**Hand-over after the visit: tethered ankle-foot prosthesis**

The customer runs gait trials for clinics and builds its own treadmill rigs. It needs a robotic ankle-foot prosthesis for people with a below-knee amputation, so that different foot behaviours can be tried on a wearer before anyone builds a portable foot. It wants 30 complete sets a year, socket included.

**Use**
- Wearers weigh up to 110 kg. A heel strike reaches 1,200 N.
- Push-off is 180 N·m, at 340°/s. Travel is at least 15° toe-up and 25° toe-down.
- On command the sole must also tilt 15° inward or outward, with 15 N·m.
- The structure should last a million steps. Wear parts may be changed between sessions with hand tools.
- It works indoors, among sweat and belt dust.

**Limits**
- The worn set weighs 2.6 kg at most.
- The foot is at most 270 mm long over its soles and 105 mm wide, to miss the other leg.
- The mounting face for the leg parts is at most 95 mm above the belt, or shorter wearers are shut out.

**It must fit**
- Four-hole prosthetic parts, M6 on a 36 mm square, and 30 mm tube.
- The in-line vacuum pump that the wearers know, 73 mm across and 36 mm high, on the same four holes.
- The customer's actuator cabinet. It has two channels of 1.61 kW, each with a 2.5 mm rope in a 9 mm conduit. A channel delivers 1.05 kN of lasting pull at the foot and cannot push.
- The controller's two leads, with 15-pole D-subminiature plugs of opposite gender. They supply 5 V and read analogue force and angle for each channel. Both drives drop out when a limit loop opens.

**Money**
The customer allows 9,000 euros a set, without the cabinets. Processes and suppliers are ours to choose.

**Design reasoning**

**What the wearer and the cabinet ask**

A 110 kg wearer weighs 1,080 N. Push-off of 180 N·m on a forefoot 148 mm ahead of the ankle, which the length limit allows with a heel behind it, gives 180 / 0.148 = 1,216 N, enough to lift that wearer. The heel takes 1,200 N. The cabinet offers two ropes that only pull, with 1.05 kN each. These figures settle the layout.

**1. Two driven toes, with no sideways hinge**

One foot plate on two crossed hinges would give push-off and tilt separately. Then one rope alone has to supply 180 N·m. Even pulling double, it needs an arm of 180 / (2 × 1,050) = 86 mm. A lever tail that long, 41.5° below level at full toe-up, would put its sheave 57 + 11 = 68 mm below the ankle, and the belt is at 60.

I use two toe levers on one ankle line, one per channel, at 90 N·m each. Together they push off. Their difference tilts the sole: 10° between toes 57 mm apart gives about 24°. One toe alone gives 608 N × 28.5 mm = 17 N·m.

**2. Each rope pulls twice**

Tied straight to a 57.5 mm tail, a rope would need 90 / 0.0575 = 1,565 N. So it runs down from its conduit, round a sheave in the tail, and up to an anchor on the frame.
- The tower leans back 20°, which keeps the ropes within 30° of square to the tails. The arm stays between 51 and 57 mm, and a strand carries 790 to 880 N.
- At the worst angle the cabinet can give 2 × 1,050 × 0.051 = 107 N·m against the 90 needed.
- At 340°/s a toe takes 90 × 5.93 = 534 W of the channel's 1.61 kW.
- The sheave is 20 mm across at the rope's middle, eight rope diameters. The 7 kN rope works at an eighth of its strength.
- The anchor is a swinging link with a 1.1 kN load cell in line, so the cell reads pull at the foot, past the conduit's friction.

**3. A frame in slices, 95 mm wide**

From the middle outward come a keel fork (11.5 to 22 mm), a lever (23 to 34), a cheek (35 to 45.5) and a 2 mm cap. Each lever turns between two bearings, one in the keel and one in the cheek. The inner one takes most, 1.4 kN, because the sheave sits inboard.

A common 12 mm ball bearing is 28 mm across and would leave 2 mm under the deck, which lies 16 mm above the axis. Full-complement drawn cups are 16 mm across and carry the load easily. The deck, 9 mm thick between the cheeks, joins everything under the pyramid, with its top 85 mm above the belt.

**4. Levers in 7075**

The mass limit calls for deep pockets. Twenty millimetres ahead of the axis the lever is an I-section, 26 mm high and 11 wide with a 2 mm web. It sees 608 N × 128 mm / 736 mm³ = 106 MPa. That is above the fatigue strength of 6061 (about 95 MPa) and below that of 7075 (about 160).

The tines are separate, on two M5 screws, so a toe can be changed without opening the bearings. The lower screw is pulled with about 608 × 69.5 / 43 = 1 kN.

**5. A passive heel leaf**

There is no third channel for a driven heel, so a tapered leaf runs back from under the ankle. It is 27 mm wide and 14 thick at the fulcrum. With 1,200 N on the tread's rear edge, 90 mm behind the fulcrum, it sees 108 N·m / 882 mm³ = 122 MPa.

Woven glass laminate bears roughly 100 to 130 MPa over many cycles, which leaves no margin. I choose pultruded glass-fibre bar of spring grade, with its fibres lengthwise and uncut along the underside. The keel curves away at R20, so that no edge digs into the fibres. Each root screw is pulled with 1,200 × 90 / 32 / 2 = 1.7 kN against 4 kN of preload.

**6. Return, stops and signals**

- Ropes cannot push, so a latex band lifts each toe with 0.3 to 1.4 N·m. The toe's own weight asks about 0.13 N·m (0.16 kg, at most 80 mm ahead).
- Polyurethane buffers stop each lever. Sloping metal faces on the deck follow 2.5° further up and 4° further down.
- A limit switch in each cheek opens 1.5° past the toe-down range.
- A magnet in each shaft's inner end faces an angle chip. Both boards stand back to back in the keel's fork.
- The amplifier board sits behind the tower under the two connectors, whose genders differ so that the leads cannot be swapped. No lead crosses a toe joint, and the cells' leads hang in loops.

**7. Leg parts**

Pyramids, tube clamps and pump are bought, as the brief fixes their interfaces, and so is the sleeve. The socket is unique to each wearer, so it is printed.

The pylon is a 30 × 3 mm tube. With a 2 mm wall it would see 180 N·m / 1,155 mm³ = 156 MPa, just under the fatigue strength of 7075, and a break there drops the wearer. The 3 mm wall gives 180 N·m / 1,565 mm³ = 115 MPa.

**Making, at 30 sets a year**

The price aim rules out tooling: a 3,000 euro mould would add 100 euros to each foot in its first year.
- *Milled 7075:* deck, cheeks, keel, tower head, levers, tines, spring clamp, cell eyes, socket plate. Pockets need corner radii; bearing seats stay free of anodising.
- *Milled 6061:* conduit post, straps, lead clamp, board cover.
- *Milled bar:* heel leaf, drilled and sealed.
- *Laser-cut:* axle caps, heel plate, connector plate, and rubber treads.
- *Turned:* 16MnCr5 shafts and pins, hardened and ground; sheaves, rope guides, washers, band posts, thimbles. Rope clevises are turned, then milled.
- *Printed PA12:* heel pad, rope keepers, board housing, encoder carrier, socket.
- *Printed ABS:* toe pads, flat on their soles without supports.
- *Sawn tube:* pylon.
- *FR4 circuit boards:* one amplifier board, two encoder boards.
- *Bought:* leg parts, bearings, load cells, ropes and conduits, bands, buffers, switches, magnets, connectors, seals, fasteners.

**Assembly and service**

1. Press the buffers into the deck. Fit bearings, dowels and the encoder carrier to the keel, and screw it under the deck.
2. Shrink the shafts into the levers, add sheaves, keepers and washers, and slide each lever into the keel from its side.
3. Fit the near cheek, tower head, far cheek and axle caps.
4. Build the heel, set its leaf on two dowels and clamp it. Add tines and toe pads.
5. Hang the load links. Fit rope guides, conduit post, connectors and board.
6. Fit the pyramid, bands, conduits and ropes, then the pylon, pump and socket.

Ropes are inspected before each session and changed at the first fuzz. They are reached from outside.

**Check against the brief**

- *110 kg wearer, 180 N·m:* not shown for the socket. Ropes, cells, bearings and levers hold at the worst angle, and the pylon sees 115 MPa. The socket's wall thickens to 9 mm in the collar under its brim, and its floor is 13 mm thick under the plate. In this nylon I estimate 17 to 18 MPa at full torque, close to what it bears for long, and 12 at the 120 N·m of a steady walk. A stress calculation for a million steps must show whether these walls suffice or have to grow. Pylon and socket are to be load-tested before release.
- *340°/s:* power suffices; to be tested with the cabinet.
- *Travel:* met, 20° up and 30° down.
- *Tilt, 15° and 15 N·m:* met, 24° with 10° between the toes, and 17 N·m.
- *Heel, 1,200 N:* the leaf sees 122 MPa, and glass-fibre bar with lengthwise fibres bears roughly 250 over a million cycles, which the supplier's data must confirm. The printed pad is to be load-tested.
- *A million steps:* open for the socket until that calculation is done. The rest is to be tested, above all the leaf, where the keel presses across its fibres.
- *Wear parts, hand tools:* met for ropes (one clevis screw at the foot, with the new eye spliced beforehand), bands (hooked on), toe pads (two screws) and the heel with its glued tread (two root screws).
- *Mass, 2.6 kg:* to be weighed. I budgeted 2.05 kg, and the pieces add up to about 2.39 with the socket's collar, which leaves 0.21 if its walls have to grow.
- *Length, 270 mm:* met, 245 at the toes' furthest reach.
- *Width, 105 mm:* met, 95.
- *Mounting face, 95 mm:* met, 85.
- *Interfaces, 5 V:* met, about 60 mA.
- *Indoor dust and sweat:* caps and carrier shield the ankle's greased needles, but not the sheaves', and the frame is anodised. The mechanism stays open so that ropes can be changed; to be tested.
- *9,000 euros:* not costed; suppliers' prices for all pieces must be added up before release. Bought leg parts, catalogue bearings, laser-cut plates and tool-free printing serve it.

Weak spots that stay open:
- At full toe-up the rope keepers pass about 2 mm above the unloaded heel pad, and a hard strike in that pose could close the gap. The heel's deflection there must be worked out before release, and the pad cut lower if they touch.
- The bands' speed in the swing is untested. If they prove too slow in the trial with the cabinet, stronger ones must go on.
- The heel screws lose preload as leaf and pad creep. Thread lock only keeps them from turning, so they need metal sleeves through leaf and pad unless the million-step test shows that the joint stays tight.

One I can't accept: if a rope parts, its toe gives way as far as the stop, and when a limit loop opens, both toes do. The wearer can fall, so I allow the foot only on a treadmill with an overhead harness made to stop a falling 110 kg wearer, and nobody takes a step on the foot outside that harness. It hangs from the customer's own rig, and a rig without one must get it before its first trial. The instructions in each set open with this rule.

design.py (build123d, millimetres) builds the pieces and their assembly, and ends with product, the parts list, where each made piece names the folder of its shop programs. Its other words: bodies: what moves as one, the first standing still; joins: how the copies of a body hold; joints: a tree, each at 0 in the pose drawn; holds_by: the pair that keeps a setting, or hand, or load; lifted: off the floor for this move; stops: copies that meet at the end of a range; followers: pushed along until they touch; springs: their two ends; cables: drawn only; order: each copy with the way it comes from, and how far; show: about six seconds of the product at work; stands: false if it is held, hung or bolted down; mounted: what a wall, door or bench holds; part_of: the larger machine; in_place: wound, tied or threaded where it sits; yearly: how many are made in a year; spec: the ratings, loads, sizes and flows of such a product; drives: what moves each axis; tools: tool points with their payload. Part 1 of 3:

FILE: design.py
"""Tethered two-toe ankle-foot prosthesis: each toe lever has its own Bowden rope, load cell, encoder and return band. Together the toes push off; their difference inverts and everts the foot."""

import math

from build123d import *


# ---- Main axes. The toes point to -x. Frame pieces are drawn about the ankle, tower pieces along the leaning tower.
ANKLE_Z = 60
TOWER_LEAN = 20
LEVER_DROOP = 6  # the tines' slope as the foot stands, 7 degrees toe-up from neutral
TOE_UP, TOE_DOWN = 13, 37  # from there: 20 up and 30 down from neutral
STOP_GIVE = (2.5, 4)  # the buffers give so much more, up and down, before the lever lies on the deck's stop faces
TOE_TORQUE, WEARER_KG = 90, 110  # N m on each toe
POCKET_FLOOR_R = 1
POCKET_R = 2.2
EDGE_BREAK, TURNED_BREAK = 0.4, 0.3

# ---- Cheeks
CHEEK_IN, CHEEK_T = 35, 10.5  # widths across the foot
CHEEK_OUT = CHEEK_IN + CHEEK_T
CHEEK_POCKET, TOWER_POCKET = 8.5, 6
CHEEK_BOTTOM, CHEEK_SWEEP = -13.5, 40
TOWER_FRONT, TOWER_BACK, TOWER_TOP = 34.5, 54.5, 131
LUG_FRONT, LUG_UNDER, HEAD_SEAT, HEAD_REBATE = 24.5, 116.8, 118, 4
HEAD_SCREW, HEAD_DOWEL = (30.5, 125), (47, 125)
HEAD_POCKET, HEAD_POCKET_SIZE, HEAD_POCKET_DEEP = (43, 24), (11, 12), 8  # one each side, from below
HEAD_NOTCH, HEAD_NOTCH_R, EAR_ROOT_R = 39, 5.5, 2.1  # it is cut away under the sockets
HEAD_SCREW_SEAT, HEAD_SCREW_SINK, DOWEL_TIGHT, DOWEL_FREE = 10.2, 1.5, 3.98, 4.02
CAP_SCREW_X, CAP_T = 11, 2
ANKLE_SEAT, ANKLE_LEAD = 15.98, 0.3  # HN1210 drawn cup, pressed in, one on each side of each lever: 1.4 kN at full torque, static safety over 8

# ---- Deck and keel
DECK_END, DECK_UNDER, DECK_TOP = 40, 20, 25
DECK_PAD_Z, DECK_PAD_Y, DECK_PAD_R, DECK_REAR_Y, DECK_REAR_STEP = 16, 33, 2, 29, (27, 35)  # thick from cheek to cheek, and drawn in beside the switches' levers
DECK_WINDOW = (5, 34, 20)  # under the pyramid: its middle, length and width
DECK_POCKETS, DECK_POCKET_W, DECK_POCKET_Z = ((-32.5, 10), (29, 8)), 24, 22.5  # from below: middle and length
KEY_W, KEY_L, KEY_Z, KEY_DEPTH, KEY_SCREW_Z, KEY_THREAD = 10, 11, 13, 1.5, 16, 7  # keys that locate the cheeks
KEY_RELIEF_Y = 31.5  # the pad is notched beside them, so that their flanks are flat
DECK_SCREW_X, DECK_SCREW_Y, DECK_THREAD, DECK_SCREW_WALL = 36.5, CHEEK_IN + CHEEK_T / 2, 7, 10.5
STOPS_X = ((-DECK_END, -25.5), (26.5, DECK_END))  # toe-up and toe-down faces
BUFFERS_X, BUFFER_Y, BUFFER_SEAT, BUFFER_D, BUFFER_L, BUFFER_NOSE = (-15, 15), 28, 6, 6.35, 9.5, 2
DECK_POST = (-31, 18)
BAND_BEVEL, BAND_BEVEL_Y, BEVEL_OFF = 1.5, 27, 0.6  # where the bands run over the deck's edge
CLAMP_SCREW, CLAMP_LEAD_X, CLAMP_H, LEAD_W, LEAD_GROOVE = (36, -4), 30.5, 6, 2.5, 1.7
LEAD_D = 2
KEEL_FRONT, KEEL_BACK, KEEL_W, KEEL_NOSE, KEEL_WAIST = -25.5, 13.5, 22, 8.5, -41
KEEL_OUT, KEEL_GAP, KEEL_SHOULDER, KEEL_R = 22, -10, (-11, -15.5), 5.5  # its fork holds the inner bearings
KEEL_IN = KEEL_OUT - CHEEK_T
KEEL_SCREW, LUG_SCREW_X, KEEL_THREAD, KEEL_DOWEL_X, DOWEL_IN = (-20.5, 5.5), 9, 7, -6, 4
KEEL_HOLE, KEEL_HOLE_D = (-24, -2), 9  # lightens it

# ---- Heel. The leaf is measured along its underside, the pad along its top.
LEAF_Z, LEAF_SLOPE, LEAF_W = 28.5, 15, 27  # its width sets the heel's stiffness
LEAF_T, LEAF_TIP_T = 14, 4.5
LEAF_ROOT, LEAF_FULCRUM, LEAF_TAPER = -56, -10, -8
FULCRUM_R = 20  # the keel curves away from the leaf ahead of its fork, so that no edge bears on the fibres
LEAF_THROAT, LEAF_THROAT_R, LEAF_SOLE = (45, -1.5), 5.2, (5.5, 29)  # its tip is a foot that stands on the heel plate
LEAF_BLEND, LEAF_BLEND_R = 25, 60  # the underside eases into the throat, so that the foot doesn't split off along the fibres
ROOT_SCREW, ROOT_DOWEL, ROOT_DOWEL_DEEP = (-48, 6), (-40, 7), 5  # two dowels keep it in line to 0.1 degree
LEAF_CLAMP_L, LEAF_CLAMP_W, LEAF_CLAMP_T = 13, 25, 4
HEEL_FRONT, HEEL_NOSE, HEEL_RISE, HEEL_L, HEEL_W = 35, 1.2, 17, 41, 54
HEEL_NOSE_W, HEEL_CORNER = 38, 11  # its front corners are cut off, so that the thin nose lies under the plate
HEEL_BREAK, HEEL_ROCKER, HEEL_RAMP, HEEL_TREAD_T, HEEL_SKIVE = 53, 60, 25, 4, 3.5
HEEL_PLATE_T, HEEL_PLATE_INSET, HEEL_FLARE = 2, 0.5, (20, 26)  # the plate passes between the sheaves, and widens behind them
HEEL_SCREW, HEEL_SCREW_SEAT, HEEL_LEAF_GRIP, HEEL_PAD_GRIP, HEEL_NUT_SEAT = (21.5, 6.5), 8, 4.5, 2, 7.3  # their nuts are captive above the tread

# ---- Toe levers, drawn about the ankle with the tines level
LEVER_OUT, WEB_IN, TAIL_IN, TAIL_STEP = 34, 23, 17.7, 27
LEVER_FACE, LEVER_TOP, LEVER_BOTTOM, POST_BOSS = -78.5, 21.5, -26, (-68.5, 10.5)
HUB_R, HUB_BOTTOM = 11.5, -14.5
TAIL_ARM, TAIL_DROP, TAIL_R = 57.5, 34.5, 8
LEVER_POCKET, TAIL_POCKET = 4.5, 2
LEVER_POST, POST_THREAD = (-73.5, 22), 7
SHAFT_D, SHAFT_PLAY, SHAFT_PRESS, SHAFT_L, SHAFT_BORE, SHAFT_CHAMFER = 12, 0.01, 0.04, 33.6, 7.5, 0.5
THRUST_D, THRUST_BORE, THRUST_T, THRUST_SEAT, THRUST_SUNK = 20, 12.2, 1.4, 20.1, 0.5
MAGNET_D, MAGNET_T, MAGNET_SEAT, MAGNET_SUNK = 8, 3, 8.1, 1
TINE_T, TINE_BASE, TINE_POCKET = LEVER_OUT - WEB_IN, 6.5, 4.5
TINE_Y = (LEVER_OUT + WEB_IN) / 2
TINE_SCREWS_Z, TINE_THREAD = (17, -21.5), 8
TONGUE_Z, TONGUE_W, TONGUE_H, TONGUE_GROOVE = -2, 8, 1.2, 1.4
TOE_SCREW, TOE_HOLE, TOE_PITCH, TOE_TILT, TOE_SEAT = (-154.5, -1.5), 4.2, 10.5, 23, 6.5
PAD_FRONT, PAD_BACK, PAD_W, PAD_TOP, PAD_SOLE, PAD_EAR, TOE_TREAD_T = -4.5, 25.5, 20, -9, -14.5, 3.5, 5
RIPPLE_R, RIPPLE_DEPTH, RIPPLE_PITCH = 3.5, 1, 8
PAD_GAP = TINE_T + 0.3

# ---- Rope drive
ROPE_D, CONDUIT_D, CONDUIT_X, CONDUIT_Y, CONDUIT_END_L = 2.5, 9, 31, 24, 36
SHEAVE_R, SHEAVE_RIM, SHEAVE_W, SHEAVE_GROOVE, SHEAVE_FLARE = 10, 11.2, 7.6, 2.7, 0.7  # eight rope diameters across, as braided rope asks
SHEAVE_SEAT = 11.98  # HN0808 drawn cup, pressed in: 1.8 kN at full torque, static safety 3.7
SHEAVE_Y, FORK_W, FORK_DEEP = 25, 8.6, 14.3  # each sheave runs in a fork of its lever's tail, which only its steel cup can touch
KEEPER_GAP, KEEPER_T, KEEPER_W, KEEPER_END, KEEPER_FOOT, KEEPER_SCREW, KEEPER_THREAD = 0.7, 1.5, 11, 62, 2.5, (-20.5, 2.8), 5.5
GUIDE_D, GUIDE_PRESS, GUIDE_BORE, GUIDE_BEND, GUIDE_FLARE = 7.5, 0.04, 4, 70, 9  # trumpets in the tower head; the rope leaves them 5 to 8 degrees askew
GUIDE_RIM, GUIDE_RIM_T, GUIDE_SEAT, GUIDE_SUNK = 9.5, 1.4, 10.2, 1.5  # their rims are shut in under the conduit post
ROPE_ENTRY, ROPE_WRAP = 15, 175  # the rope comes down leaning so far, and wraps so far
PIN_D, PIN_PLAY, PIN_SEAT, PIN_HEAD, PIN_HEAD_SEAT, PIN_HEAD_T, PIN_CENTRE = 8, 0.01, 7.95, 10.5, 11, 1.2, 3
PIN_L = LEVER_OUT - TAIL_IN
PIVOT_X, PIVOT_Z, PIVOT_BORE, EAR_R, LINK_SWING = 62.5, 122, 6.02, 7.5, 2
EAR_IN, EAR_OUT = 6, 10  # from the middle of each link, which hangs in the plane of its sheave
EYE_W, EYE_T, EYE_L, EYE_CHAMFER, EYE_SEAT, EYE_LEAD = 12, 11.8, 21.5, 0.8, 7.98, 0.3
LOCK_NUT_T, CELL_D, CELL_L, CELL_DISC, CELL_STUD = 4, 17, 10.5, 6.5, 13
CLEVIS_TOP = -(EYE_L + 2 * LOCK_NUT_T + CELL_L)
CLEVIS_D, CLEVIS_FORK, CLEVIS_PIN, CLEVIS_END, CLEVIS_ROUND = 15, -51.5, -58.5, -66, 4
CLEVIS_FLATS, CLEVIS_GAP, CLEVIS_BORE = 10, 4.2, 5.02  # for a shoulder screw 5 x 10
THIMBLE_D, THIMBLE_BORE, THIMBLE_L = 7.5, 5.1, 3.9  # the rope's eye lies round three diameters
SPLICE_Z, SPLICE_PITCH = -80, 2.2  # to clear the sheave with the lever on its stop
POST_W, POST_FOOT, POST_H, POST_IN, POST_OUT, POST_SCREW_Y = 18.6, 4, 39, 18, 30.5, 8
STRAP_GAP, STRAP_H, STRAP_EAR, STRAP_CROWN, STRAP_SCREW, STRAP_Z = 0.3, 6, 4.8, 6.6, 6.8, (8.5, 35)
BAND_POST_D, BAND_POST_RIM, BAND_POST_FLANGE, BAND_POST_H, BAND_POST_BORE = 5.5, 9, 1, 9, 3.2
BAND_T, BAND_H, BAND_FREE = 2, 6, 70  # slack, all round; stretched to 102 with the toes up and 176 with them down, each gives 0.3 to 1.4 N m

# ---- Electrics
PLATE_T, PLATE_FRONT, PLATE_BACK, PLATE_WING, PLATE_SCREWS_X, PLATE_SCREW_Y = 3, 40.5, 83.5, 30, (44, 51), 26
DSUB_X, DSUB_Y, DSUB_JACK, DSUB_FLANGE, DSUB_CUTOUT = 60.5, 8.5, 33.3, (39.2, 12.5, 1), (28, 11.4)  # D-subminiature shell A, 15 poles
DSUB_SHELL_H, HOOD_T, HOOD_WING, HOOD_H, RELIEF_H, KNOB_L = 5.8, 16, 28.5, 40, 14, 22
BOX_FRONT, BOX_BACK, BOX_BOTTOM, BOX_Y, BOX_ROOM_Y, BOX_FLOOR = 74.5, 80.5, 85, 21.5, 16, 1.2
BOX_SCREW_X, BOX_SCREW_Y, COVER_SCREWS_Z, COVER_T = 77.5, 18.5, (89.5, 119), 3
GUSSET_SCREW_X, GUSSET_W = 67, 5.2  # between the sockets
COVER_RIM, COVER_POCKET = 3, 2  # hollow over the board
BOX_PILOT_L, LEAD_SLOT, TAPPING_FREE = 7.5, 1.8, 2.6
BOARD_T, BOARD_HOLE, PLUG_Z = 1, 2.2, 2.5
AMP_SIZE, AMP_X, AMP_Z, AMP_BOSS, AMP_HOLES = (31, 40), 78.2, 107.5, 5.8, ((0, -16), (-12, 16), (12, 16))  # it faces forward
AMP_PLUGS = {"cell": (9.5, -16, 9.6), "encoder": (10.4, 0.5, 8.6), "switch": (3, 0.5, 6.6), "tether": (8.5, 8.5, 10.6)}  # each toe's sockets: out from the middle, up, and the window's width
AMP_PLUG_H, AMP_WINDOW_H = 6.3, 5
ENCODER_Y, ENCODER_FRONT, ENCODER_BACK, ENCODER_H, ENCODER_HOLES = 5.5, -6.5, 17.5, 19, ((-3, 6.4), (7, -6.4))  # back to back in the keel's fork
CARRIER_BACK, CARRIER_WALL, CARRIER_PLAY, CARRIER_SEAT, CARRIER_THREAD = 23, 1.5, 0.25, 14, 6
SWITCH_X, SWITCH_Z, SWITCH_TILT, SWITCH_PITCH, SWITCH_T, SWITCH_HINGE, SWITCH_REACH, SWITCH_LIFT = 58.8, 30.8, 17, 6.5, 5.8, (-5.4, 5.3), 30, 12.5
SWITCH_THREAD = 2.2  # one inside each cheek; the play on its screws sets its lever's tip 0.9 mm each way
TIE_Z, TIE_FRONT, TIE_BACK, TIE_LEADS_X, TIE_W, TIE_T = 88, 35.4, 53.1, (44.5, 46.5, 48.5, 50.5), 2.5, 1  # on the far cheek

# ---- Standard prosthetic parts: 30 mm tube, four-hole pyramid with M6 on a 36 mm square
PYRAMID_HOLES, PYRAMID_BASE, PYRAMID_BASE_T, DOME_R, DOME_TOP = 36, 51, 6.5, 30, 15
PYRAMID_NECK, PYRAMID_NECK_Z, PYRAMID_H, PYRAMID_TAPER = 13.2, 13.5, 25, 12
RECEIVER_Z, RECEIVER_H, TUBE_SEAT, ALIGN_Z, ALIGN_L = 10.5, 49, 20.5, 21.5, 14
PINCH_X, PINCH_Z, PINCH_Y = -20, 40, 7
PYLON_D, PYLON_WALL, PYLON_L = 30, 3, 139
PUMP_D, PUMP_H, PUMP_LID, PUMP_PORTS_Z, PUMP_SEAMS, SEAM_W = 73, 36, 27, (8.5, 26.5), (-54, -18, 18, 52, 60), 0.6
SLEEVE_T, SLEEVE_HEM, SLEEVE_TOP = 3, 4, 198
SOCKET_BASE, SOCKET_FLOOR, SOCKET_FLOOR_R = 68, 13, 12
BRIM_Z, BRIM_TILT, BRIM_INNER_R, BRIM_OUTER_R = 163, 9, 4, 2  # high over the shin, low behind the knee, flared and rounded
ANCHOR_W, ANCHOR_T, ANCHOR_BOSS, ANCHOR_THREAD, ANCHOR_PLAY = 48, 5, 10, 12.5, 0.25  # four-hole plate inside the socket
ANCHOR_DISH, ANCHOR_DISH_DEEP, BED_R = 34, 3, 2.5  # it bears on its rim, in a bed with a round corner
ANCHOR_NIP = 0.05  # its bosses are faced so much short of the measured floor, which the screws squeeze by 6 MPa before metal meets metal
PORT_D, RING_BORE, RING_CORD, RING_GROOVE_W, RING_GROOVE = 3, 8, 2.5, 3.2, 2  # O-ring round the suction port, squeezed 20%
BOSS_CORD, BOSS_GLAND, BOSS_GLAND_L = 2, 13.2, 2.5  # and one round each boss, squeezed 20%
# The leg in sections: height, the sleeve's front, back and width, the section's tilt, and the socket's wall, which thickens into a collar under the brim.
# Nylon of these walls sees 17 to 18 MPa in the collar and round the plate's bed at full torque, and 12 at the 120 N m of a steady walk.
LEG_ROWS = [(-1, -37, 45, 80, 0, 4.5), (21, -40, 50, 86, 0, 4.5), (43, -47, 60, 97, 0, 4), (65, -54, 65, 107, 0, 3), (87, -57, 66, 111, 2, 3), (109, -58, 66, 112, 5, 3.5), (127, -58, 67, 112, 8, 5.5),
            (141, -59, 68, 113, 9, 7.5), (154, -61, 73, 119, 9, 9), (167, -63, 73, 121, 8, 6), (182, -65, 74, 125, 6, 6), (199, -68, 79, 132, 4, 6), (216, -72, 83, 138, 2, 6), (233, -76, 85, 144, 0, 6)]

# ---- Metric screws: pitch, tap drill, clearance hole
THREADS = {2: (0.4, 1.6, 2.4), 2.5: (0.45, 2.05, 2.7), 3: (0.5, 2.5, 3.4), 4: (0.7, 3.3, 4.5), 5: (0.8, 4.2, 5.5), 6: (1, 5, 6.6), 8: (1.25, 6.8, 9)}
CAP_HEADS = {2: (3.8, 1.5), 2.5: (4.5, 2), 3: (5.5, 2.5), 4: (7, 3), 5: (8.5, 4)}
BUTTON_HEADS = {3: (5.7, 1.65, 2), 4: (7.6, 2.2, 2.5), 5: (9.5, 2.75, 3)}
SHOULDER_SCREWS = {5: (4, 8, 3, 2, 1, 9, 4, 2.5), 6: (5, 9.5, 3.86, 2.4, 2, 10, 4.5, 3)}
SUNK_HEAD = 2.24
TAPPING_PILOT = 1.7

UP = (Align.CENTER, Align.CENTER, Align.MIN)
DOWN = (Align.CENTER, Align.CENTER, Align.MAX)
SIDES = (-1, 1)
SIDE_NAMES = {-1: "near", 1: "far"}


def turned(point, angle):
    """A point of a side view, turned about the origin with its rear going down."""
    c, s = math.cos(math.radians(angle)), math.sin(math.radians(angle))
    return (point[0] * c + point[1] * s, point[1] * c - point[0] * s, *point[2:])


def on_tower(*point):
    return turned(point, TOWER_LEAN)


def on_tail(*point):
    return turned(point, TAIL_DROP)


def on_toe(*point):
    x, z, *radius = turned(point, TOE_TILT)
    return (x + TOE_SCREW[0], z + TOE_SCREW[1], *radius)


def on_leaf(*point):
    """A point of the leaf's side view, from the ankle."""
    x, z, *radius = turned(point, LEAF_SLOPE)
    return (x, z + LEAF_Z - ANKLE_Z, *radius)


def facing(at, way):
    """A place whose z axis points that way."""
    return Plane(at, z_dir=way).location


def side_plane(y):
    return Plane.XZ.offset(-y)


def profile(*corners):
    """A closed outline through (x, y) or (x, y, radius) corners."""
    with BuildSketch() as sketch:
        Polygon(*[c[:2] for c in corners], align=None)
        for x, y, *radius in corners:
            if radius:
                fillet(sketch.vertices().sort_by_distance((x, y, 0))[0], radius[0])
    return sketch.sketch


def both_ways(*corners):
    """The corners of one half and their mirror images across the y axis."""
    return [*corners, *[(-c[0], *c[1:]) for c in reversed(corners) if c[0]]]


def both_sides(*corners):
    """The corners of one half and their mirror images across the x axis."""
    return [*corners, *[(c[0], -c[1], *c[2:]) for c in reversed(corners)]]


def lathe_shape(*corners):
    """A solid of revolution about z from (radius, z) corners."""
    with BuildPart() as solid:
        with BuildSketch(Plane.XZ):
            add(profile(*corners))
        revolve(axis=Axis.Z)
    return solid.part


def side_pocket(corners, y, depth, toward=0):
    """The room of a pocket in the side face at y, with a radius round its floor; it is sunk toward that side, or else toward the middle."""
    toward = toward or -math.copysign(1, y)
    with BuildPart() as room:
        with BuildSketch(side_plane(y)):
            add(profile(*corners))
        extrude(amount=depth, dir=(0, toward, 0))
        fillet(room.faces().sort_by(Axis.Y)[0 if toward < 0 else -1].edges(), POCKET_FLOOR_R)
    return room.part


def tap_depths(d, engaged):
    """How deep a blind hole is tapped and drilled for a screw that goes in so far."""
    thread = round(engaged + 1.6 * THREADS[d][0], 1)
    return thread, round(thread + 1.7 * THREADS[d][0], 1)


def tapped(d, engaged):
    """A blind tapped hole, down from z = 0."""
    core, (thread, drilled) = THREADS[d][1], tap_depths(d, engaged)
    return lathe_shape((0, 0), (d / 2, 0), (d / 2, -thread), (core / 2, -thread), (core / 2, -drilled), (0, -drilled - core / 2 * math.tan(math.radians(20))))


def countersunk(d, depth):
    """A clearance hole with a seat for an ISO 10642 head, down from z = 0."""
    head, hole = SUNK_HEAD * d / 2, THREADS[d][2] / 2
    return lathe_shape((0, 0), (head, 0), (hole, hole - head), (hole, -depth), (0, -depth))


def seat(d, depth, lead=EDGE_BREAK):
    """A bore with a lead-in, down from z = 0."""
    return lathe_shape((0, 0), (d / 2 + lead, 0), (d / 2, -lead), (d / 2, -depth), (0, -depth))


def reamed(d, depth):
    """A blind reamed hole, down from z = 0, with the drilled end below it."""
    under = math.floor((d - 0.2) * 10) / 20
    return lathe_shape((0, 0), (d / 2, 0), (d / 2, -depth), (under, -depth), (under, -depth - 0.6), (0, -depth - 0.6 - under * math.tan(math.radians(20))))


def clearance(d):
    return THREADS[d][2] / 2


# ---------------------------------------------------------------- frame

CHEEK_OUTLINE = [(-DECK_END, DECK_UNDER), (-DECK_END, 10.5, 2), (-5.5, CHEEK_BOTTOM, 14), (47, CHEEK_BOTTOM, CHEEK_SWEEP), on_tower(TOWER_BACK, HEAD_SEAT), on_tower(TOWER_BACK, TOWER_TOP, 1.5),
                 on_tower(LUG_FRONT, TOWER_TOP, 2), on_tower(LUG_FRONT, LUG_UNDER, 1), on_tower(TOWER_FRONT, LUG_UNDER, 3.2), (47, DECK_UNDER, 6)]
CHEEK_POCKETS = [[(-33, 18.3, POCKET_R), (-33, 9, POCKET_R), (-17.5, -1.5, POCKET_R), (-9.5, 9.5, 8), (-4, 13, POCKET_R), (-4, 18.3, POCKET_R)],
                 [(4, 18.3, POCKET_R), (4, 12.5, POCKET_R), (13, 5.5, 4), (37.5, 18.3, POCKET_R)],
                 [(14.5, 3.5, POCKET_R), (14.5, CHEEK_BOTTOM + 2, POCKET_R), (45.7, CHEEK_BOTTOM + 2, CHEEK_SWEEP - 2), on_tower(48.1, 33, POCKET_R), on_tower(39.8, 33, POCKET_R), (46, 13, 4), (34, 10.5, 10)]]
TOWER_POCKET_OUTLINE = [on_tower(39.7, 38, 3), on_tower(48.3, 38, 3), on_tower(51.8, 104, 3), on_tower(37.3, 104, 3)]
SWITCH_SCREWS = [(SWITCH_X + x, SWITCH_Z + z) for x, z in (turned((s * SWITCH_PITCH / 2, 0), -SWITCH_TILT) for s in SIDES)]


def cheek(side):
    """One side of the frame: ankle boss, deck seat and tower, pocketed from outside."""
    inner, outer, out, inward = side * CHEEK_IN, side * CHEEK_OUT, (0, side, 0), (0, -side, 0)
    with BuildPart() as plate:
        with BuildSketch(side_plane(inner)):
            add(profile(*CHEEK_OUTLINE))
        extrude(amount=CHEEK_T, dir=out)
        for corners in CHEEK_POCKETS:
            add(side_pocket(corners, outer, CHEEK_POCKET), mode=Mode.SUBTRACT)
        add(side_pocket(TOWER_POCKET_OUTLINE, outer, TOWER_POCKET), mode=Mode.SUBTRACT)
        with BuildSketch(side_plane(inner)):  # shoulder that carries the tower head
            add(profile(on_tower(0, HEAD_SEAT), on_tower(PLATE_BACK, HEAD_SEAT), on_tower(PLATE_BACK, TOWER_TOP + 5), on_tower(0, TOWER_TOP + 5)))
        extrude(amount=HEAD_REBATE, dir=out, mode=Mode.SUBTRACT)
        with BuildSketch(side_plane(inner)):  # notch for the deck's key
            with Locations((0, DECK_UNDER)):
                RectangleRounded(KEY_W + 0.1, 2 * (DECK_UNDER - KEY_Z + POCKET_R), POCKET_R)
        extrude(amount=KEY_DEPTH, dir=out, mode=Mode.SUBTRACT)
        with Locations(facing((0, outer, 0), out), facing((0, inner, 0), inward)):
            add(seat(ANKLE_SEAT, CHEEK_T, ANKLE_LEAD), mode=Mode.SUBTRACT)
        with Locations(*[facing((x, outer, 0), out) for x in (-CAP_SCREW_X, CAP_SCREW_X)]):
            add(tapped(2, 6.5), mode=Mode.SUBTRACT)
        with Locations(facing((0, outer, KEY_SCREW_Z), out)):
            Hole(clearance(3), CHEEK_T)
        x, z = on_tower(*HEAD_SCREW)
        with Locations(facing((x, outer, z), out)):
            CounterBoreHole(clearance(5), HEAD_SCREW_SEAT / 2, HEAD_SCREW_SINK, CHEEK_T)
        x, z = on_tower(*HEAD_DOWEL)
        with Locations(facing((x, inner + side * HEAD_REBATE, z), inward)):
            add(reamed(DOWEL_TIGHT, 4), mode=Mode.SUBTRACT)
        with Locations((-DECK_SCREW_X, side * DECK_SCREW_Y, DECK_UNDER)):
            add(tapped(4, DECK_THREAD), mode=Mode.SUBTRACT)
        with Locations((DECK_SCREW_X, side * DECK_SCREW_Y, DECK_UNDER)):  # through into the long pocket
            Cylinder(4 / 2, DECK_SCREW_WALL, align=DOWN, mode=Mode.SUBTRACT)
        with Locations(*[facing((x, inner, z), inward) for x, z in SWITCH_SCREWS]):  # limit switch
            add(tapped(2, SWITCH_THREAD), mode=Mode.SUBTRACT)
    return plate.part


def make_near_cheek():
    return cheek(-1)


def make_far_cheek():
    return cheek(1)


TAIL_TAPER = math.degrees(math.asin((HUB_R - TAIL_R) / TAIL_ARM))
# The slopes of the lever's top edges, nose and tail, as they meet the buffers and as they lie on the stop faces.
BUFFER_SLOPES = (TOE_UP - LEVER_DROOP, TAIL_DROP + TAIL_TAPER - LEVER_DROOP - TOE_DOWN)
STOP_SLOPES = (BUFFER_SLOPES[0] + STOP_GIVE[0], BUFFER_SLOPES[1] - STOP_GIVE[1])


def lever_top(x, slope):
    """The height at x of an edge of the lever; both edges touch the hub's circle."""
    return (HUB_R - x * math.sin(math.radians(slope))) / math.cos(math.radians(slope))


BUFFERS = [(x, s * BUFFER_Y, round(lever_top(x + math.copysign(BUFFER_D / 2 - BUFFER_NOSE, x), slope) + BUFFER_L, 2)) for x, slope in zip(BUFFERS_X, BUFFER_SLOPES) for s in SIDES]
LUG_Y = (KEEL_IN + KEEL_OUT) / 2
KEEL_SCREWS = [(x, s * y) for x, y in (KEEL_SCREW, (LUG_SCREW_X, LUG_Y)) for s in SIDES]
KEEL_DOWELS = [(KEEL_DOWEL_X, s * LUG_Y) for s in SIDES]
DECK_PAD_OUTLINE = both_sides((-DECK_END, DECK_PAD_Y), (DECK_REAR_STEP[0], DECK_PAD_Y, 6), (DECK_REAR_STEP[1], DECK_REAR_Y, 6), (DECK_END, DECK_REAR_Y))


def make_deck():
    """Joins cheeks and keel to the pyramid."""
    key_end = CHEEK_IN + KEY_DEPTH
    with BuildPart() as deck:
        with BuildSketch(Plane.XY.offset(DECK_UNDER)):
            RectangleRounded(2 * DECK_END, 2 * CHEEK_OUT, 2)
        extrude(amount=DECK_TOP - DECK_UNDER)
        with BuildSketch(Plane.XY.offset(DECK_PAD_Z)):  # pad
            add(profile(*DECK_PAD_OUTLINE))
        extrude(amount=DECK_UNDER - DECK_PAD_Z)
        fillet([e for e in deck.edges().filter_by_position(Axis.Z, DECK_UNDER, DECK_UNDER) if abs(e.center().X) < DECK_END and abs(e.center().Y) < CHEEK_IN], DECK_PAD_R)
        with BuildSketch(Plane.XY.offset(DECK_PAD_Z)):
            with GridLocations(KEY_W + 2 * POCKET_R, 2 * key_end, 2, 2):
                SlotCenterToCenter(2 * (key_end - KEY_RELIEF_Y), 2 * POCKET_R, rotation=90)
        extrude(amount=DECK_UNDER - DECK_PAD_Z, mode=Mode.SUBTRACT)
        with BuildSketch(Plane.XZ):  # stop faces over the levers
            for (front, back), slope in zip(STOPS_X, STOP_SLOPES):
                add(profile((front, KEY_Z), (back, KEY_Z), (back, lever_top(back, slope)), (front, lever_top(front, slope))))
        extrude(amount=CHEEK_IN, both=True, mode=Mode.SUBTRACT)
        with Locations(*[(0, s * (key_end - KEY_L / 2), DECK_UNDER) for s in SIDES]):
            Box(KEY_W, KEY_L, DECK_UNDER - KEY_Z, align=DOWN)
        with BuildSketch(Plane.XY.offset(DECK_TOP)):
            with Locations((DECK_WINDOW[0], 0)):
                RectangleRounded(*DECK_WINDOW[1:], 8.5)
        extrude(amount=KEY_Z - DECK_TOP, mode=Mode.SUBTRACT)
        with BuildSketch(Plane.XY.offset(DECK_POCKET_Z)):
            for x, long in DECK_POCKETS:
                with Locations((x, 0)):
                    RectangleRounded(long, DECK_POCKET_W, 3.2)
        extrude(amount=KEY_Z - DECK_POCKET_Z, mode=Mode.SUBTRACT)
        with BuildSketch(Plane.XZ):
            with Locations((-DECK_END - BEVEL_OFF, DECK_TOP)):
                RegularPolygon(BAND_BEVEL + BEVEL_OFF, 4)
        extrude(amount=BAND_BEVEL_Y, both=True, mode=Mode.SUBTRACT)
        with Locations(*[(-DECK_END - BEVEL_OFF, s * BAND_BEVEL_Y, DECK_TOP) for s in SIDES]):
            add(lathe_shape((0, 0), (BAND_BEVEL + BEVEL_OFF, 0), (0, -BAND_BEVEL - BEVEL_OFF)), mode=Mode.SUBTRACT)
        with Locations((0, 0, DECK_TOP)):
            with GridLocations(PYRAMID_HOLES, PYRAMID_HOLES, 2, 2):
                Hole(6 / 2)
            with GridLocations(2 * DECK_SCREW_X, 2 * DECK_SCREW_Y, 2, 2):
                Hole(clearance(4))
            with Locations(*[(DECK_POST[0], s * DECK_POST[1]) for s in SIDES], CLAMP_SCREW):
                Hole(3 / 2)
            with Locations(*KEEL_SCREWS):
                add(countersunk(4, DECK_TOP - DECK_PAD_Z), mode=Mode.SUBTRACT)
            with Locations(*KEEL_DOWELS):
                Hole(DOWEL_FREE / 2)
        with Locations(*BUFFERS):
            Cylinder(BUFFER_SEAT / 2, BUFFER_L, align=DOWN, mode=Mode.SUBTRACT)
        with Locations(*[facing((0, s * (CHEEK_IN + KEY_DEPTH), KEY_SCREW_Z), (0, s, 0)) for s in SIDES]):
            add(tapped(3, KEY_THREAD), mode=Mode.SUBTRACT)
    return deck.part


def make_keel():
    """Under the deck, between the levers: its fork holds their inner bearings, and its nose the heel spring's root."""
    nose = LEAF_T + KEEL_NOSE
    with BuildPart() as keel:
        with BuildSketch(Plane.XZ):
            add(profile((KEEL_FRONT, DECK_PAD_Z), on_leaf(KEEL_WAIST, nose, 6.5), on_leaf(LEAF_ROOT, nose, 2), on_leaf(LEAF_ROOT, LEAF_T), on_leaf(LEAF_FULCRUM, LEAF_T, FULCRUM_R), (KEEL_BACK, -8.5, 10), (KEEL_BACK, DECK_PAD_Z)))
            with Locations(KEEL_HOLE):
                Circle(KEEL_HOLE_D / 2, mode=Mode.SUBTRACT)
        extrude(amount=KEEL_OUT, both=True)
        with BuildSketch():
            add(profile(*both_sides((LEAF_ROOT, KEEL_W / 2), (KEEL_SHOULDER[1], KEEL_W / 2, KEEL_R), (KEEL_SHOULDER[0], KEEL_OUT, 1), (DECK_END, KEEL_OUT), (DECK_END, KEEL_IN), (KEEL_GAP, KEEL_IN, KEEL_R))))
        extrude(amount=DECK_UNDER, both=True, mode=Mode.INTERSECT)
        with Locations(*[facing((0, s * KEEL_OUT, 0), (0, s, 0)) for s in SIDES]):
            add(seat(ANKLE_SEAT, KEEL_OUT, ANKLE_LEAD), mode=Mode.SUBTRACT)
        with Locations(*[(x, y, DECK_PAD_Z) for x, y in KEEL_SCREWS]):
            add(tapped(4, KEEL_THREAD), mode=Mode.SUBTRACT)
        with Locations(*[(x, y, DECK_PAD_Z) for x, y in KEEL_DOWELS]):
            add(reamed(DOWEL_TIGHT, DOWEL_IN), mode=Mode.SUBTRACT)
        with Locations(facing((KEEL_GAP, 0, 0), (1, 0, 0))):
            add(tapped(3, CARRIER_THREAD), mode=Mode.SUBTRACT)
        with Locations(*[ANKLE.inverse() * hole for hole in ROOT_HOLES]):
            Cylinder(5 / 2, KEEL_NOSE + 2, align=UP, mode=Mode.SUBTRACT)
        with Locations(*[ANKLE.inverse() * hole * Rot(180, 0, 0) for hole in DOWEL_HOLES]):
            add(root_dowel_hole(DOWEL_TIGHT), mode=Mode.SUBTRACT)
    return keel.part


EARS = [(SHEAVE_Y + EAR_OUT, SHEAVE_Y + EAR_IN), (SHEAVE_Y - EAR_IN, SHEAVE_Y - EAR_OUT)]  # the outer and inner face of each ear of a pair


def make_tower_head():
    """Takes both conduits' thrust, and carries a load link between each pair of ears."""
    end, ear_front, ear_back, ear_under = CHEEK_IN + HEAD_REBATE, PIVOT_X - EAR_R, PIVOT_X + EAR_R, PIVOT_Z - EAR_R
    with BuildPart() as head:
        with BuildSketch(Plane.XY.offset(HEAD_SEAT)):
            roots = [corner for outer, inner in EARS for corner in ((TOWER_BACK, outer, EAR_ROOT_R), (PIVOT_X, outer), (PIVOT_X, inner), (TOWER_BACK, inner, EAR_ROOT_R))]
            add(profile(*both_sides((LUG_FRONT, end), (TOWER_BACK, end), *roots[:-1], (HEAD_NOTCH, EARS[1][1], HEAD_NOTCH_R))))
        extrude(amount=TOWER_TOP - HEAD_SEAT)
        for s in SIDES:
            for outer, inner in EARS:
                with BuildSketch(side_plane(s * inner)):
                    add(profile((ear_front, ear_under), (ear_back, ear_under, EAR_R), (ear_back, TOWER_TOP, EAR_R), (ear_front, TOWER_TOP)))
                extrude(amount=outer - inner, dir=(0, s, 0))
        with BuildSketch(Plane.XY.offset(HEAD_SEAT)):
            with Locations(*[(HEAD_POCKET[0], s * HEAD_POCKET[1]) for s in SIDES]):
                RectangleRounded(*HEAD_POCKET_SIZE, 3.2)
        extrude(amount=HEAD_POCKET_DEEP, mode=Mode.SUBTRACT)
        with Locations(facing((PIVOT_X, 0, PIVOT_Z), (0, 1, 0))):
            Hole(PIVOT_BORE / 2)
        with Locations(*[(CONDUIT_X, s * CONDUIT_Y, TOWER_TOP) for s in SIDES]):
            Cylinder(GUIDE_SEAT / 2, GUIDE_SUNK, align=DOWN, mode=Mode.SUBTRACT)
            with Locations((0, 0, -GUIDE_SUNK)):
                add(seat(GUIDE_D, TOWER_TOP - HEAD_SEAT - GUIDE_SUNK), mode=Mode.SUBTRACT)
        with Locations(*[(CONDUIT_X, s * POST_SCREW_Y, TOWER_TOP) for s in SIDES]):
            Hole(4 / 2)
        with Locations(*[(x, y, TOWER_TOP) for x, y in PLATE_SCREWS]):
            Hole(3 / 2)
        with Locations(*[facing((HEAD_SCREW[0], s * end, HEAD_SCREW[1]), (0, s, 0)) for s in SIDES]):
            add(tapped(5, 7), mode=Mode.SUBTRACT)
        with Locations(*[facing((HEAD_DOWEL[0], s * end, HEAD_DOWEL[1]), (0, s, 0)) for s in SIDES]):
            add(reamed(DOWEL_FREE, 6.5), mode=Mode.SUBTRACT)
    return head.part


def make_axle_cap():
    quarter = [(0, 11, 6), (8.5, 3.9, 6), (CAP_SCREW_X + 3.5, 3.4, 3.2)]
    with BuildPart() as cap:
        with BuildSketch():
            add(profile(*both_ways(*both_sides(*quarter))))
        extrude(amount=CAP_T)
        with Locations(*[(s * CAP_SCREW_X, 0, CAP_T) for s in SIDES]):
            add(countersunk(2, CAP_T), mode=Mode.SUBTRACT)
    return cap.part


def make_lead_clamp():
    """Squeezes the near switch's lead onto the deck; drawn about its screw."""
    groove = CLAMP_LEAD_X - CLAMP_SCREW[0]
    with BuildPart() as clamp:
        with BuildSketch():
            with Locations((-2.5, 0)):
                RectangleRounded(13, 10, 1.5)
        extrude(amount=CLAMP_H)
        with Locations((groove, 0, 0)):
            Box(LEAD_W, 10, LEAD_GROOVE, align=UP, mode=Mode.SUBTRACT)
        Hole(clearance(3))
    return clamp.part


# ---------------------------------------------------------------- heel

HEEL_SCREWS = [(HEEL_SCREW[0], s * HEEL_SCREW[1]) for s in SIDES]


def root_dowel_hole(d):
    return lathe_shape((0, 0), (d / 2, 0), (d / 2, -ROOT_DOWEL_DEEP), (0, -ROOT_DOWEL_DEEP - d / 2 * math.tan(math.radians(31))))


def make_heel_spring():
    """A tapered glass-epoxy cantilever, free from the keel's fulcrum to its foot. The fibres run along x, uncut in the underside, which takes the tension."""
    def on_pad(x, z, *radius):
        x, _, z = (LEAF_FOOT * Pos(x, 0, z)).position
        return (x, z, *radius)

    front, back = LEAF_SOLE
    with BuildPart() as leaf:
        with BuildSketch(Plane.XZ):
            add(profile((LEAF_ROOT, LEAF_T), (LEAF_ROOT, 0), (LEAF_BLEND, 0, LEAF_BLEND_R), (*LEAF_THROAT, LEAF_THROAT_R), on_pad(front, HEEL_PLATE_T + 1), on_pad(front, HEEL_PLATE_T),
                        on_pad(back, HEEL_PLATE_T), on_pad(back, HEEL_PLATE_T + LEAF_TIP_T, 2), (LEAF_TAPER, LEAF_T, 40)))
        extrude(amount=LEAF_W / 2, both=True)
        with Locations(*[LEAF.inverse() * hole for hole in ROOT_HOLES]):
            Hole(clearance(5))
        with Locations(*[LEAF.inverse() * hole for hole in DOWEL_HOLES]):
            add(root_dowel_hole(DOWEL_FREE), mode=Mode.SUBTRACT)
        with Locations(LEAF_FOOT), Locations(*[(x, y, HEEL_PLATE_T + HEEL_LEAF_GRIP) for x, y in HEEL_SCREWS]):
            Hole(clearance(4))
            Cylinder(HEEL_SCREW_SEAT / 2, LEAF_T, align=UP, mode=Mode.SUBTRACT)
    return leaf.part


def make_spring_clamp():
    """Under the heel spring's root."""
    with BuildPart() as plate:
        with BuildSketch():
            RectangleRounded(LEAF_CLAMP_L, LEAF_CLAMP_W, 3)
        extrude(amount=LEAF_CLAMP_T)
        with Locations(*[(0, s * ROOT_SCREW[1], LEAF_CLAMP_T) for s in SIDES]):
            add(countersunk(5, LEAF_CLAMP_T), mode=Mode.SUBTRACT)
    return plate.part


def heel_sole(drop):
    """The heel pad's rocker, or a line so far below it, from front to back."""
    x, z = turned((HEEL_RAMP, -drop), -HEEL_RISE)
    return [(HEEL_FRONT, HEEL_TREAD_T - drop), (HEEL_BREAK + drop * math.tan(math.radians(HEEL_RISE / 2)), HEEL_TREAD_T - drop, HEEL_ROCKER + drop), (HEEL_BREAK + x, HEEL_TREAD_T + z)]


def heel_plan(back):
    """Pad and tread seen from above, as far as back."""
    return both_sides((HEEL_FRONT, HEEL_NOSE_W / 2), (HEEL_FRONT + HEEL_CORNER, HEEL_W / 2), (back, HEEL_W / 2))


def make_heel_plate():
    """The pad's bright top: it backs the pad where this stands out beyond the leaf."""
    front, back, nose, half = HEEL_PLATE_INSET, HEEL_L - HEEL_PLATE_INSET, HEEL_NOSE_W / 2 - HEEL_PLATE_INSET, HEEL_W / 2 - HEEL_PLATE_INSET
    with BuildPart() as plate:
        with BuildSketch():
            add(profile(*both_sides((front, nose, 1.5), (HEEL_FLARE[0], nose, 3), (HEEL_FLARE[1], half, 3), (back, half, 1.5))))
        extrude(amount=HEEL_PLATE_T)
        with Locations(*HEEL_SCREWS):
            Hole(clearance(4))
    return plate.part


def make_heel_pad():
    """A low, broad rocker wedge that runs out to a point in front."""
    nose, (long, rise) = HEEL_TREAD_T + HEEL_NOSE, turned((HEEL_L, 0), -HEEL_RISE)
    with BuildPart() as pad:
        with BuildSketch(Plane.XZ):
            add(profile(*heel_sole(0), (HEEL_FRONT + long, nose + rise), (HEEL_FRONT, nose)))
        extrude(amount=HEEL_W / 2, both=True)
        with BuildSketch():
            add(profile(*heel_plan(HEEL_BREAK + HEEL_L)))
        extrude(amount=HEEL_L, both=True, mode=Mode.INTERSECT)
        with Locations(HEEL), Locations(*HEEL_SCREWS):
            Hole(clearance(4))
        with BuildSketch(Plane(HEEL).offset(-HEEL_PAD_GRIP)):
            with Locations(*HEEL_SCREWS):
                RegularPolygon(HEEL_NUT_SEAT / 2, 6, major_radius=False, rotation=30)
        extrude(amount=-HEEL_RAMP, mode=Mode.SUBTRACT)
    return pad.part


def make_heel_tread():
    """Skived in front, where the heel runs out to its point."""
    with BuildPart() as tread:
        with BuildSketch(Plane.XZ):
            add(profile(*heel_sole(HEEL_TREAD_T), *reversed(heel_sole(0))))
        extrude(amount=HEEL_W / 2, both=True)
        chamfer(tread.edges().filter_by(Axis.Y).sort_by_distance((HEEL_FRONT, 0, 0))[0], HEEL_SKIVE)
        with BuildSketch():
            add(profile(*heel_plan(HEEL_BREAK + HEEL_L)))
        extrude(amount=HEEL_L, both=True, mode=Mode.INTERSECT)
    return tread.part


# ---------------------------------------------------------------- toes

TAIL_PIN = on_tail(TAIL_ARM, 0)
WEB_POCKET = [(-75.5, -17.5, 3), (-64, -17.5, 6), (-52, -13.3, 12), (-14, -11.5, 3), (-14, 8.8, 3), (-54, 8.8, 20)]
LEVER_POCKETS = [([*WEB_POCKET, (-65, 13, 8), (-75.5, 13, 3)], LEVER_POCKET),
                 ([on_tail(17, -5.5, 2.5), on_tail(47, -5.5, 2.5), on_tail(47, 6, 2.5), on_tail(17, 7.8, 2.5)], TAIL_POCKET)]

def toe_lever(side):
    """One toe's lever: an I-section from the tine's face to the hub, and a tail that is forked round its sheave."""
    back, out, inward = TAIL_DROP + TAIL_TAPER, (0, side, 0), (0, -side, 0)
    crest, tip = (HUB_R * math.tan(math.radians(back / 2)), HUB_R, HUB_R), turned((0, TAIL_R), back)
    (boss_back, boss_under), ahead, reach = POST_BOSS, LEVER_FACE - 10, 2 * LEVER_TOP
    with BuildPart() as lever:
        with BuildSketch(side_plane(side * TAIL_IN)):
            add(profile((LEVER_FACE, LEVER_TOP), (LEVER_FACE, LEVER_BOTTOM), (-68, LEVER_BOTTOM, 4), (-58, -16.5, 12), (-20, HUB_BOTTOM, 60), on_tail(14, -TAIL_R, 12), on_tail(TAIL_ARM, -TAIL_R),
                        (TAIL_PIN[0] + tip[0], TAIL_PIN[1] + tip[1]), crest, (-56, HUB_R, 20), (boss_back, LEVER_TOP, 2)))
            with Locations(TAIL_PIN):
                Circle(TAIL_R)
        extrude(amount=LEVER_OUT - TAIL_IN, dir=out)
        slimmed = [(ahead, boss_under, 3), (boss_back, boss_under, 3), (boss_back, reach, 3), on_tail(TAIL_STEP, reach, 3), on_tail(TAIL_STEP, -reach, 3), (ahead, -reach, 3)]
        add(side_pocket(slimmed, side * TAIL_IN, WEB_IN - TAIL_IN, side), mode=Mode.SUBTRACT)  # the inner side, but for the band post's boss and the tail
        add(side_pocket([*WEB_POCKET, (-75.5, 8, 3)], side * WEB_IN, LEVER_POCKET, side), mode=Mode.SUBTRACT)
        for corners, depth in LEVER_POCKETS:
            add(side_pocket(corners, side * LEVER_OUT, depth), mode=Mode.SUBTRACT)
        with BuildSketch():
            with Locations((TAIL_PIN[0], side * SHEAVE_Y)):
                RectangleRounded(2 * FORK_DEEP, FORK_W, 3.2)
        extrude(amount=-TAIL_ARM, mode=Mode.SUBTRACT)
        with Locations((LEVER_FACE, 0, TONGUE_Z)):
            Box(2 * TONGUE_GROOVE, 2 * LEVER_OUT, TONGUE_W, mode=Mode.SUBTRACT)
        with Locations(facing((0, side * LEVER_OUT, 0), out), facing((0, side * WEB_IN, 0), inward)):
            Cylinder(THRUST_SEAT / 2, THRUST_SUNK, align=DOWN, mode=Mode.SUBTRACT)
            with Locations((0, 0, -THRUST_SUNK)):
                add(seat(SHAFT_D, TINE_T), mode=Mode.SUBTRACT)
        with Locations(facing((TAIL_PIN[0], side * LEVER_OUT, TAIL_PIN[1]), out)):
            CounterBoreHole(PIN_SEAT / 2, PIN_HEAD_SEAT / 2, PIN_HEAD_T, LEVER_OUT)
        with Locations(*[facing((LEVER_FACE, side * TINE_Y, z), (-1, 0, 0)) for z in TINE_SCREWS_Z]):
            add(tapped(5, TINE_THREAD), mode=Mode.SUBTRACT)
        with Locations((LEVER_POST[0], side * LEVER_POST[1], LEVER_TOP)):
            add(tapped(3, POST_THREAD), mode=Mode.SUBTRACT)
        with Locations(*KEEPER_HOLES[side]):
            add(tapped(2.5, KEEPER_THREAD), mode=Mode.SUBTRACT)
    return lever.part


def make_near_toe_lever():
    return toe_lever(-1)


def make_far_toe_lever():
    return toe_lever(1)


def make_rope_keeper():
    """Shuts a slack rope into its sheave's groove; drawn about the sheave with the tail along -x."""
    inner, outer, end = SHEAVE_RIM + KEEPER_GAP, SHEAVE_RIM + KEEPER_GAP + KEEPER_T, KEEPER_SCREW[0] - 3.5
    with BuildPart() as keeper:
        with BuildSketch(Plane.XZ):
            Circle(outer)
            add(profile((end, -TAIL_R), (end, -TAIL_R - KEEPER_FOOT), (end + 7, -TAIL_R - KEEPER_FOOT), (0, -outer), (0, -TAIL_R)))
            Circle(inner, mode=Mode.SUBTRACT)
            add(profile((end, -TAIL_R), (0, -TAIL_R), (0, 0), turned((2 * outer, 0), KEEPER_END), (end, -2 * outer)), mode=Mode.INTERSECT)
        extrude(amount=KEEPER_W / 2, both=True)
        with Locations(*[(KEEPER_SCREW[0], s * KEEPER_SCREW[1], 0) for s in SIDES]):
            Hole(clearance(2.5))
    return keeper.part


TINE_POCKET_OUTLINE = [(-141, 1.8, POCKET_R), (-135, -6.3, POCKET_R), (-84, -7.6, POCKET_R), (-84, 4.4, POCKET_R)]


def make_toe_tine():
    face = LEVER_FACE - TINE_BASE
    with BuildPart() as tine:
        with BuildSketch(Plane.XZ):
            add(profile((LEVER_FACE, LEVER_TOP), (face, LEVER_TOP), (face, 7, 5.5), on_toe(-7.5, 3, 5), on_toe(-5, -TOE_SEAT, 2), on_toe(PAD_BACK, -TOE_SEAT, 0.6), (-137, -8.3, 3.2),
                        (face, -10.3, 6.5), (face, LEVER_BOTTOM), (LEVER_FACE, LEVER_BOTTOM)))
            with Locations((LEVER_FACE, TONGUE_Z)):
                Rectangle(2 * TONGUE_H, TONGUE_W - 0.1)
        extrude(amount=TINE_T / 2, both=True)
        for s in SIDES:
            add(side_pocket(TINE_POCKET_OUTLINE, s * TINE_T / 2, TINE_POCKET), mode=Mode.SUBTRACT)
        with Locations(*[facing((x, 0, z), (0, 1, 0)) for x, z in (on_toe(0, 0), on_toe(TOE_PITCH, 0))]):
            Hole(TOE_HOLE / 2)
        with Locations(*[facing((LEVER_FACE, 0, z), (1, 0, 0)) for z in TINE_SCREWS_Z]):
            Cylinder(clearance(5), TINE_BASE, align=DOWN, mode=Mode.SUBTRACT)
    return tine.part


def make_toe_pad():
    """A shoe with two ears round the tine's nose, which backs it from end to end; drawn about its front screw, sole level."""
    with BuildPart() as pad:
        with BuildSketch(Plane.XY.offset(PAD_SOLE)):
            with Locations(((PAD_FRONT + PAD_BACK) / 2, 0)):
                RectangleRounded(PAD_BACK - PAD_FRONT, PAD_W, 1.2)
        extrude(amount=PAD_TOP - PAD_SOLE)
        with BuildSketch(Plane.XZ):
            add(profile((PAD_FRONT, PAD_TOP), (PAD_BACK, PAD_TOP), (PAD_BACK - 1, -TOE_SEAT), (TOE_PITCH + 2, 5, 4), (PAD_FRONT, 5, 4.4)))
        extrude(amount=PAD_GAP / 2 + PAD_EAR, both=True)
        with Locations((0, 0, -TOE_SEAT)):
            Box(3 * PAD_BACK, PAD_GAP, 4 * TOE_SEAT, align=UP, mode=Mode.SUBTRACT)
        with Locations(*[facing((x, 0, 0), (0, 1, 0)) for x in (0, TOE_PITCH)]):
            Hole(clearance(4))
    return pad.part


def make_toe_tread():
    """A rippled sole, drawn on its side with the glued face on y = 0."""
    with BuildPart() as tread:
        with BuildSketch():
            add(profile(*both_ways(((PAD_BACK - PAD_FRONT) / 2, 0), ((PAD_BACK - PAD_FRONT) / 2, -TOE_TREAD_T, 1.2))))
            with Locations((0, RIPPLE_DEPTH - TOE_TREAD_T - RIPPLE_R)), GridLocations(RIPPLE_PITCH, 0, 3, 1):
                Circle(RIPPLE_R, mode=Mode.SUBTRACT)
        extrude(amount=PAD_W)
    return tread.part


def make_ankle_shaft():
    """One for each toe: shrunk into its lever, with a journal at each end and the magnet's seat at the inner one."""
    with BuildPart() as shaft:
        Cylinder((SHAFT_D - SHAFT_PLAY) / 2, SHAFT_L)
        chamfer(shaft.edges().filter_by(GeomType.CIRCLE), SHAFT_CHAMFER)
        Cylinder((SHAFT_D + SHAFT_PRESS) / 2, TINE_T - 2 * THRUST_SUNK)
        with Locations((0, 0, SHAFT_L / 2)):
            Cylinder(MAGNET_SEAT / 2, MAGNET_SUNK, align=DOWN, mode=Mode.SUBTRACT)
        Hole(SHAFT_BORE / 2)
    return shaft.part


def make_ring(outer, bore, length):
    with BuildPart() as ring:
        Cylinder(outer / 2, length, align=UP)
        Hole(bore / 2)
    return ring.part


def make_thrust_washer():
    return make_ring(THRUST_D, THRUST_BORE, THRUST_T)


def make_sheave():
    with BuildPart() as sheave:
        add(lathe_shape((SHEAVE_SEAT / 2, -SHEAVE_W / 2), (SHEAVE_RIM, -SHEAVE_W / 2), (SHEAVE_RIM, SHEAVE_W / 2), (SHEAVE_SEAT / 2, SHEAVE_W / 2)))
        chamfer(sheave.edges().filter_by(GeomType.CIRCLE), TURNED_BREAK)
        add(rope_groove(SHEAVE_R - ROPE_D / 2, SHEAVE_RIM, SHEAVE_FLARE), mode=Mode.SUBTRACT)
    return sheave.part


def rope_groove(root, rim, flare):
    """The room of a round-bottomed groove about z, whose flanks open by flare."""
    half = SHEAVE_GROOVE / 2
    with BuildPart() as groove:
        with BuildSketch(Plane.XZ):
            with Locations((root + half, 0)):
                Circle(half)
            add(profile((root + half, -half), (rim, -half - flare), (rim + 1, -half - flare), (rim + 1, half + flare), (rim, half + flare), (root + half, half)))
        revolve(axis=Axis.Z)
    return groove.part


def make_sheave_pin():
    """Head at z = 0; pressed through both prongs of a fork, and the needles' raceway between them."""
    r = (PIN_D - PIN_PLAY) / 2
    with BuildPart() as pin:
        add(lathe_shape((0, 0), (PIN_HEAD / 2 - TURNED_BREAK, 0), (PIN_HEAD / 2, TURNED_BREAK), (PIN_HEAD / 2, PIN_HEAD_T), (r, PIN_HEAD_T), (r, PIN_L - TURNED_BREAK), (r - TURNED_BREAK, PIN_L), (0, PIN_L)))
        Cone(PIN_CENTRE / 2, 0, PIN_CENTRE / 2, align=UP, mode=Mode.SUBTRACT)  # centre for grinding
    return pin.part


def make_band_post():
    r, rim, top = BAND_POST_D / 2, BAND_POST_RIM / 2, BAND_POST_H
    with BuildPart() as post:
        add(lathe_shape((0, 0), (rim, 0), (rim, BAND_POST_FLANGE), (r, BAND_POST_FLANGE), (r, top - BAND_POST_FLANGE), (rim, top - BAND_POST_FLANGE), (rim, top), (0, top)))
        Hole(BAND_POST_BORE / 2)
    return post.part


# ---------------------------------------------------------------- load link and conduit post

def make_cell_eye():
    with BuildPart() as eye:
        with BuildSketch(Plane.XZ):
            Rectangle(EYE_W, EYE_L, align=(Align.CENTER, Align.MAX))
            Circle(EYE_W / 2)
        extrude(amount=EYE_T / 2, both=True)
        chamfer([edge for face in eye.faces().filter_by(Plane.XZ) for edge in face.edges()], EYE_CHAMFER)
        with Locations(facing((0, -EYE_T / 2, 0), (0, -1, 0))):
            add(seat(EYE_SEAT, EYE_T, EYE_LEAD), mode=Mode.SUBTRACT)  # wrapped bush 6 x 8, pressed in
        with Locations(facing((0, 0, -EYE_L), (0, 0, -1))):
            add(tapped(8, CELL_STUD - LOCK_NUT_T), mode=Mode.SUBTRACT)
    return eye.part


def make_rope_clevis():
    """Screwed onto the load cell's lower stud; the rope's eye lies between its legs, in line with the cell."""
    r = CLEVIS_D / 2
    with BuildPart() as clevis:
        add(lathe_shape((0, CLEVIS_END), (r, CLEVIS_END, CLEVIS_ROUND), (r, CLEVIS_TOP - EDGE_BREAK), (r - EDGE_BREAK, CLEVIS_TOP), (0, CLEVIS_TOP)))
        with Locations((0, 0, CLEVIS_TOP)):
            add(tapped(8, CELL_STUD - LOCK_NUT_T), mode=Mode.SUBTRACT)
        with Locations((0, 0, CLEVIS_FORK)):
            Box(CLEVIS_D, CLEVIS_GAP, CLEVIS_D, align=DOWN, mode=Mode.SUBTRACT)
            with GridLocations(0, CLEVIS_FLATS + r, 1, 2):
                Box(CLEVIS_D, r, CLEVIS_D, align=DOWN, mode=Mode.SUBTRACT)
        with Locations(facing((0, 0, CLEVIS_PIN), (0, 1, 0))):
            Hole(CLEVIS_BORE / 2)
    return clevis.part


def make_rope_thimble():
    return make_ring(THIMBLE_D, THIMBLE_BORE, THIMBLE_L)


def make_conduit_post():
    """Its foot takes both conduits' thrust; drawn about the middle of its underside."""
    face = CONDUIT_Y - STRAP_GAP
    with BuildPart() as post:
        with BuildSketch():
            RectangleRounded(POST_W, 2 * POST_OUT, 2)
        extrude(amount=POST_FOOT)
        with BuildSketch(Plane.XY.offset(POST_FOOT)):
            with GridLocations(0, face + POST_IN, 1, 2):
                Rectangle(POST_W, face - POST_IN)
            with GridLocations(0, 2 * CONDUIT_Y, 1, 2):
                Circle(CONDUIT_D / 2, mode=Mode.SUBTRACT)
        extrude(amount=POST_H - POST_FOOT)
        with GridLocations(0, 2 * CONDUIT_Y, 1, 2):
            Hole(4.5 / 2)
        with GridLocations(0, 2 * POST_SCREW_Y, 1, 2):
            Hole(clearance(4))
        with Locations(*[facing((s * STRAP_SCREW, 0, z), (0, 1, 0)) for s in SIDES for z in STRAP_Z]):
            Hole(2.5 / 2)
    return post.part


GUIDE_NECK = TOWER_TOP - HEAD_SEAT - GUIDE_SUNK
GUIDE_MOUTH, GUIDE_THROAT = GUIDE_BORE + 2 * GUIDE_BEND * (1 - math.cos(math.radians(GUIDE_FLARE))), GUIDE_BEND * math.sin(math.radians(GUIDE_FLARE))


def make_rope_guide():
    """A polished trumpet that leads the running rope from the conduit toward its sheave in a long arc."""
    r, top = (GUIDE_D + GUIDE_PRESS) / 2, GUIDE_NECK + GUIDE_RIM_T
    with BuildPart() as guide:
        with BuildSketch(Plane.XZ):
            with BuildLine():
                wall = Polyline((GUIDE_MOUTH / 2, 0), (r - TURNED_BREAK, 0), (r, TURNED_BREAK), (r, GUIDE_NECK), (GUIDE_RIM / 2, GUIDE_NECK), (GUIDE_RIM / 2, top), (GUIDE_BORE / 2 + EDGE_BREAK, top),
                                (GUIDE_BORE / 2, top - EDGE_BREAK), (GUIDE_BORE / 2, GUIDE_THROAT))
                TangentArc(wall @ 1, wall @ 0, tangent=(0, -1))
            make_face()
        revolve(axis=Axis.Z)
    return guide.part


def make_conduit_strap():
    with BuildPart() as strap:
        with BuildSketch():
            add(profile(*both_ways((POST_W / 2, STRAP_GAP), (POST_W / 2, STRAP_EAR), (3.7, STRAP_EAR, 2.1), (2, STRAP_CROWN, 3))))
            Circle(CONDUIT_D / 2, mode=Mode.SUBTRACT)
        extrude(amount=STRAP_H / 2, both=True)
        with Locations(*[facing((s * STRAP_SCREW, 0, 0), (0, 1, 0)) for s in SIDES]):
            Hole(clearance(2.5))
    return strap.part


# ---------------------------------------------------------------- electrics

JACKS = [(DSUB_X + e * DSUB_JACK / 2, s * DSUB_Y) for s in SIDES for e in SIDES]
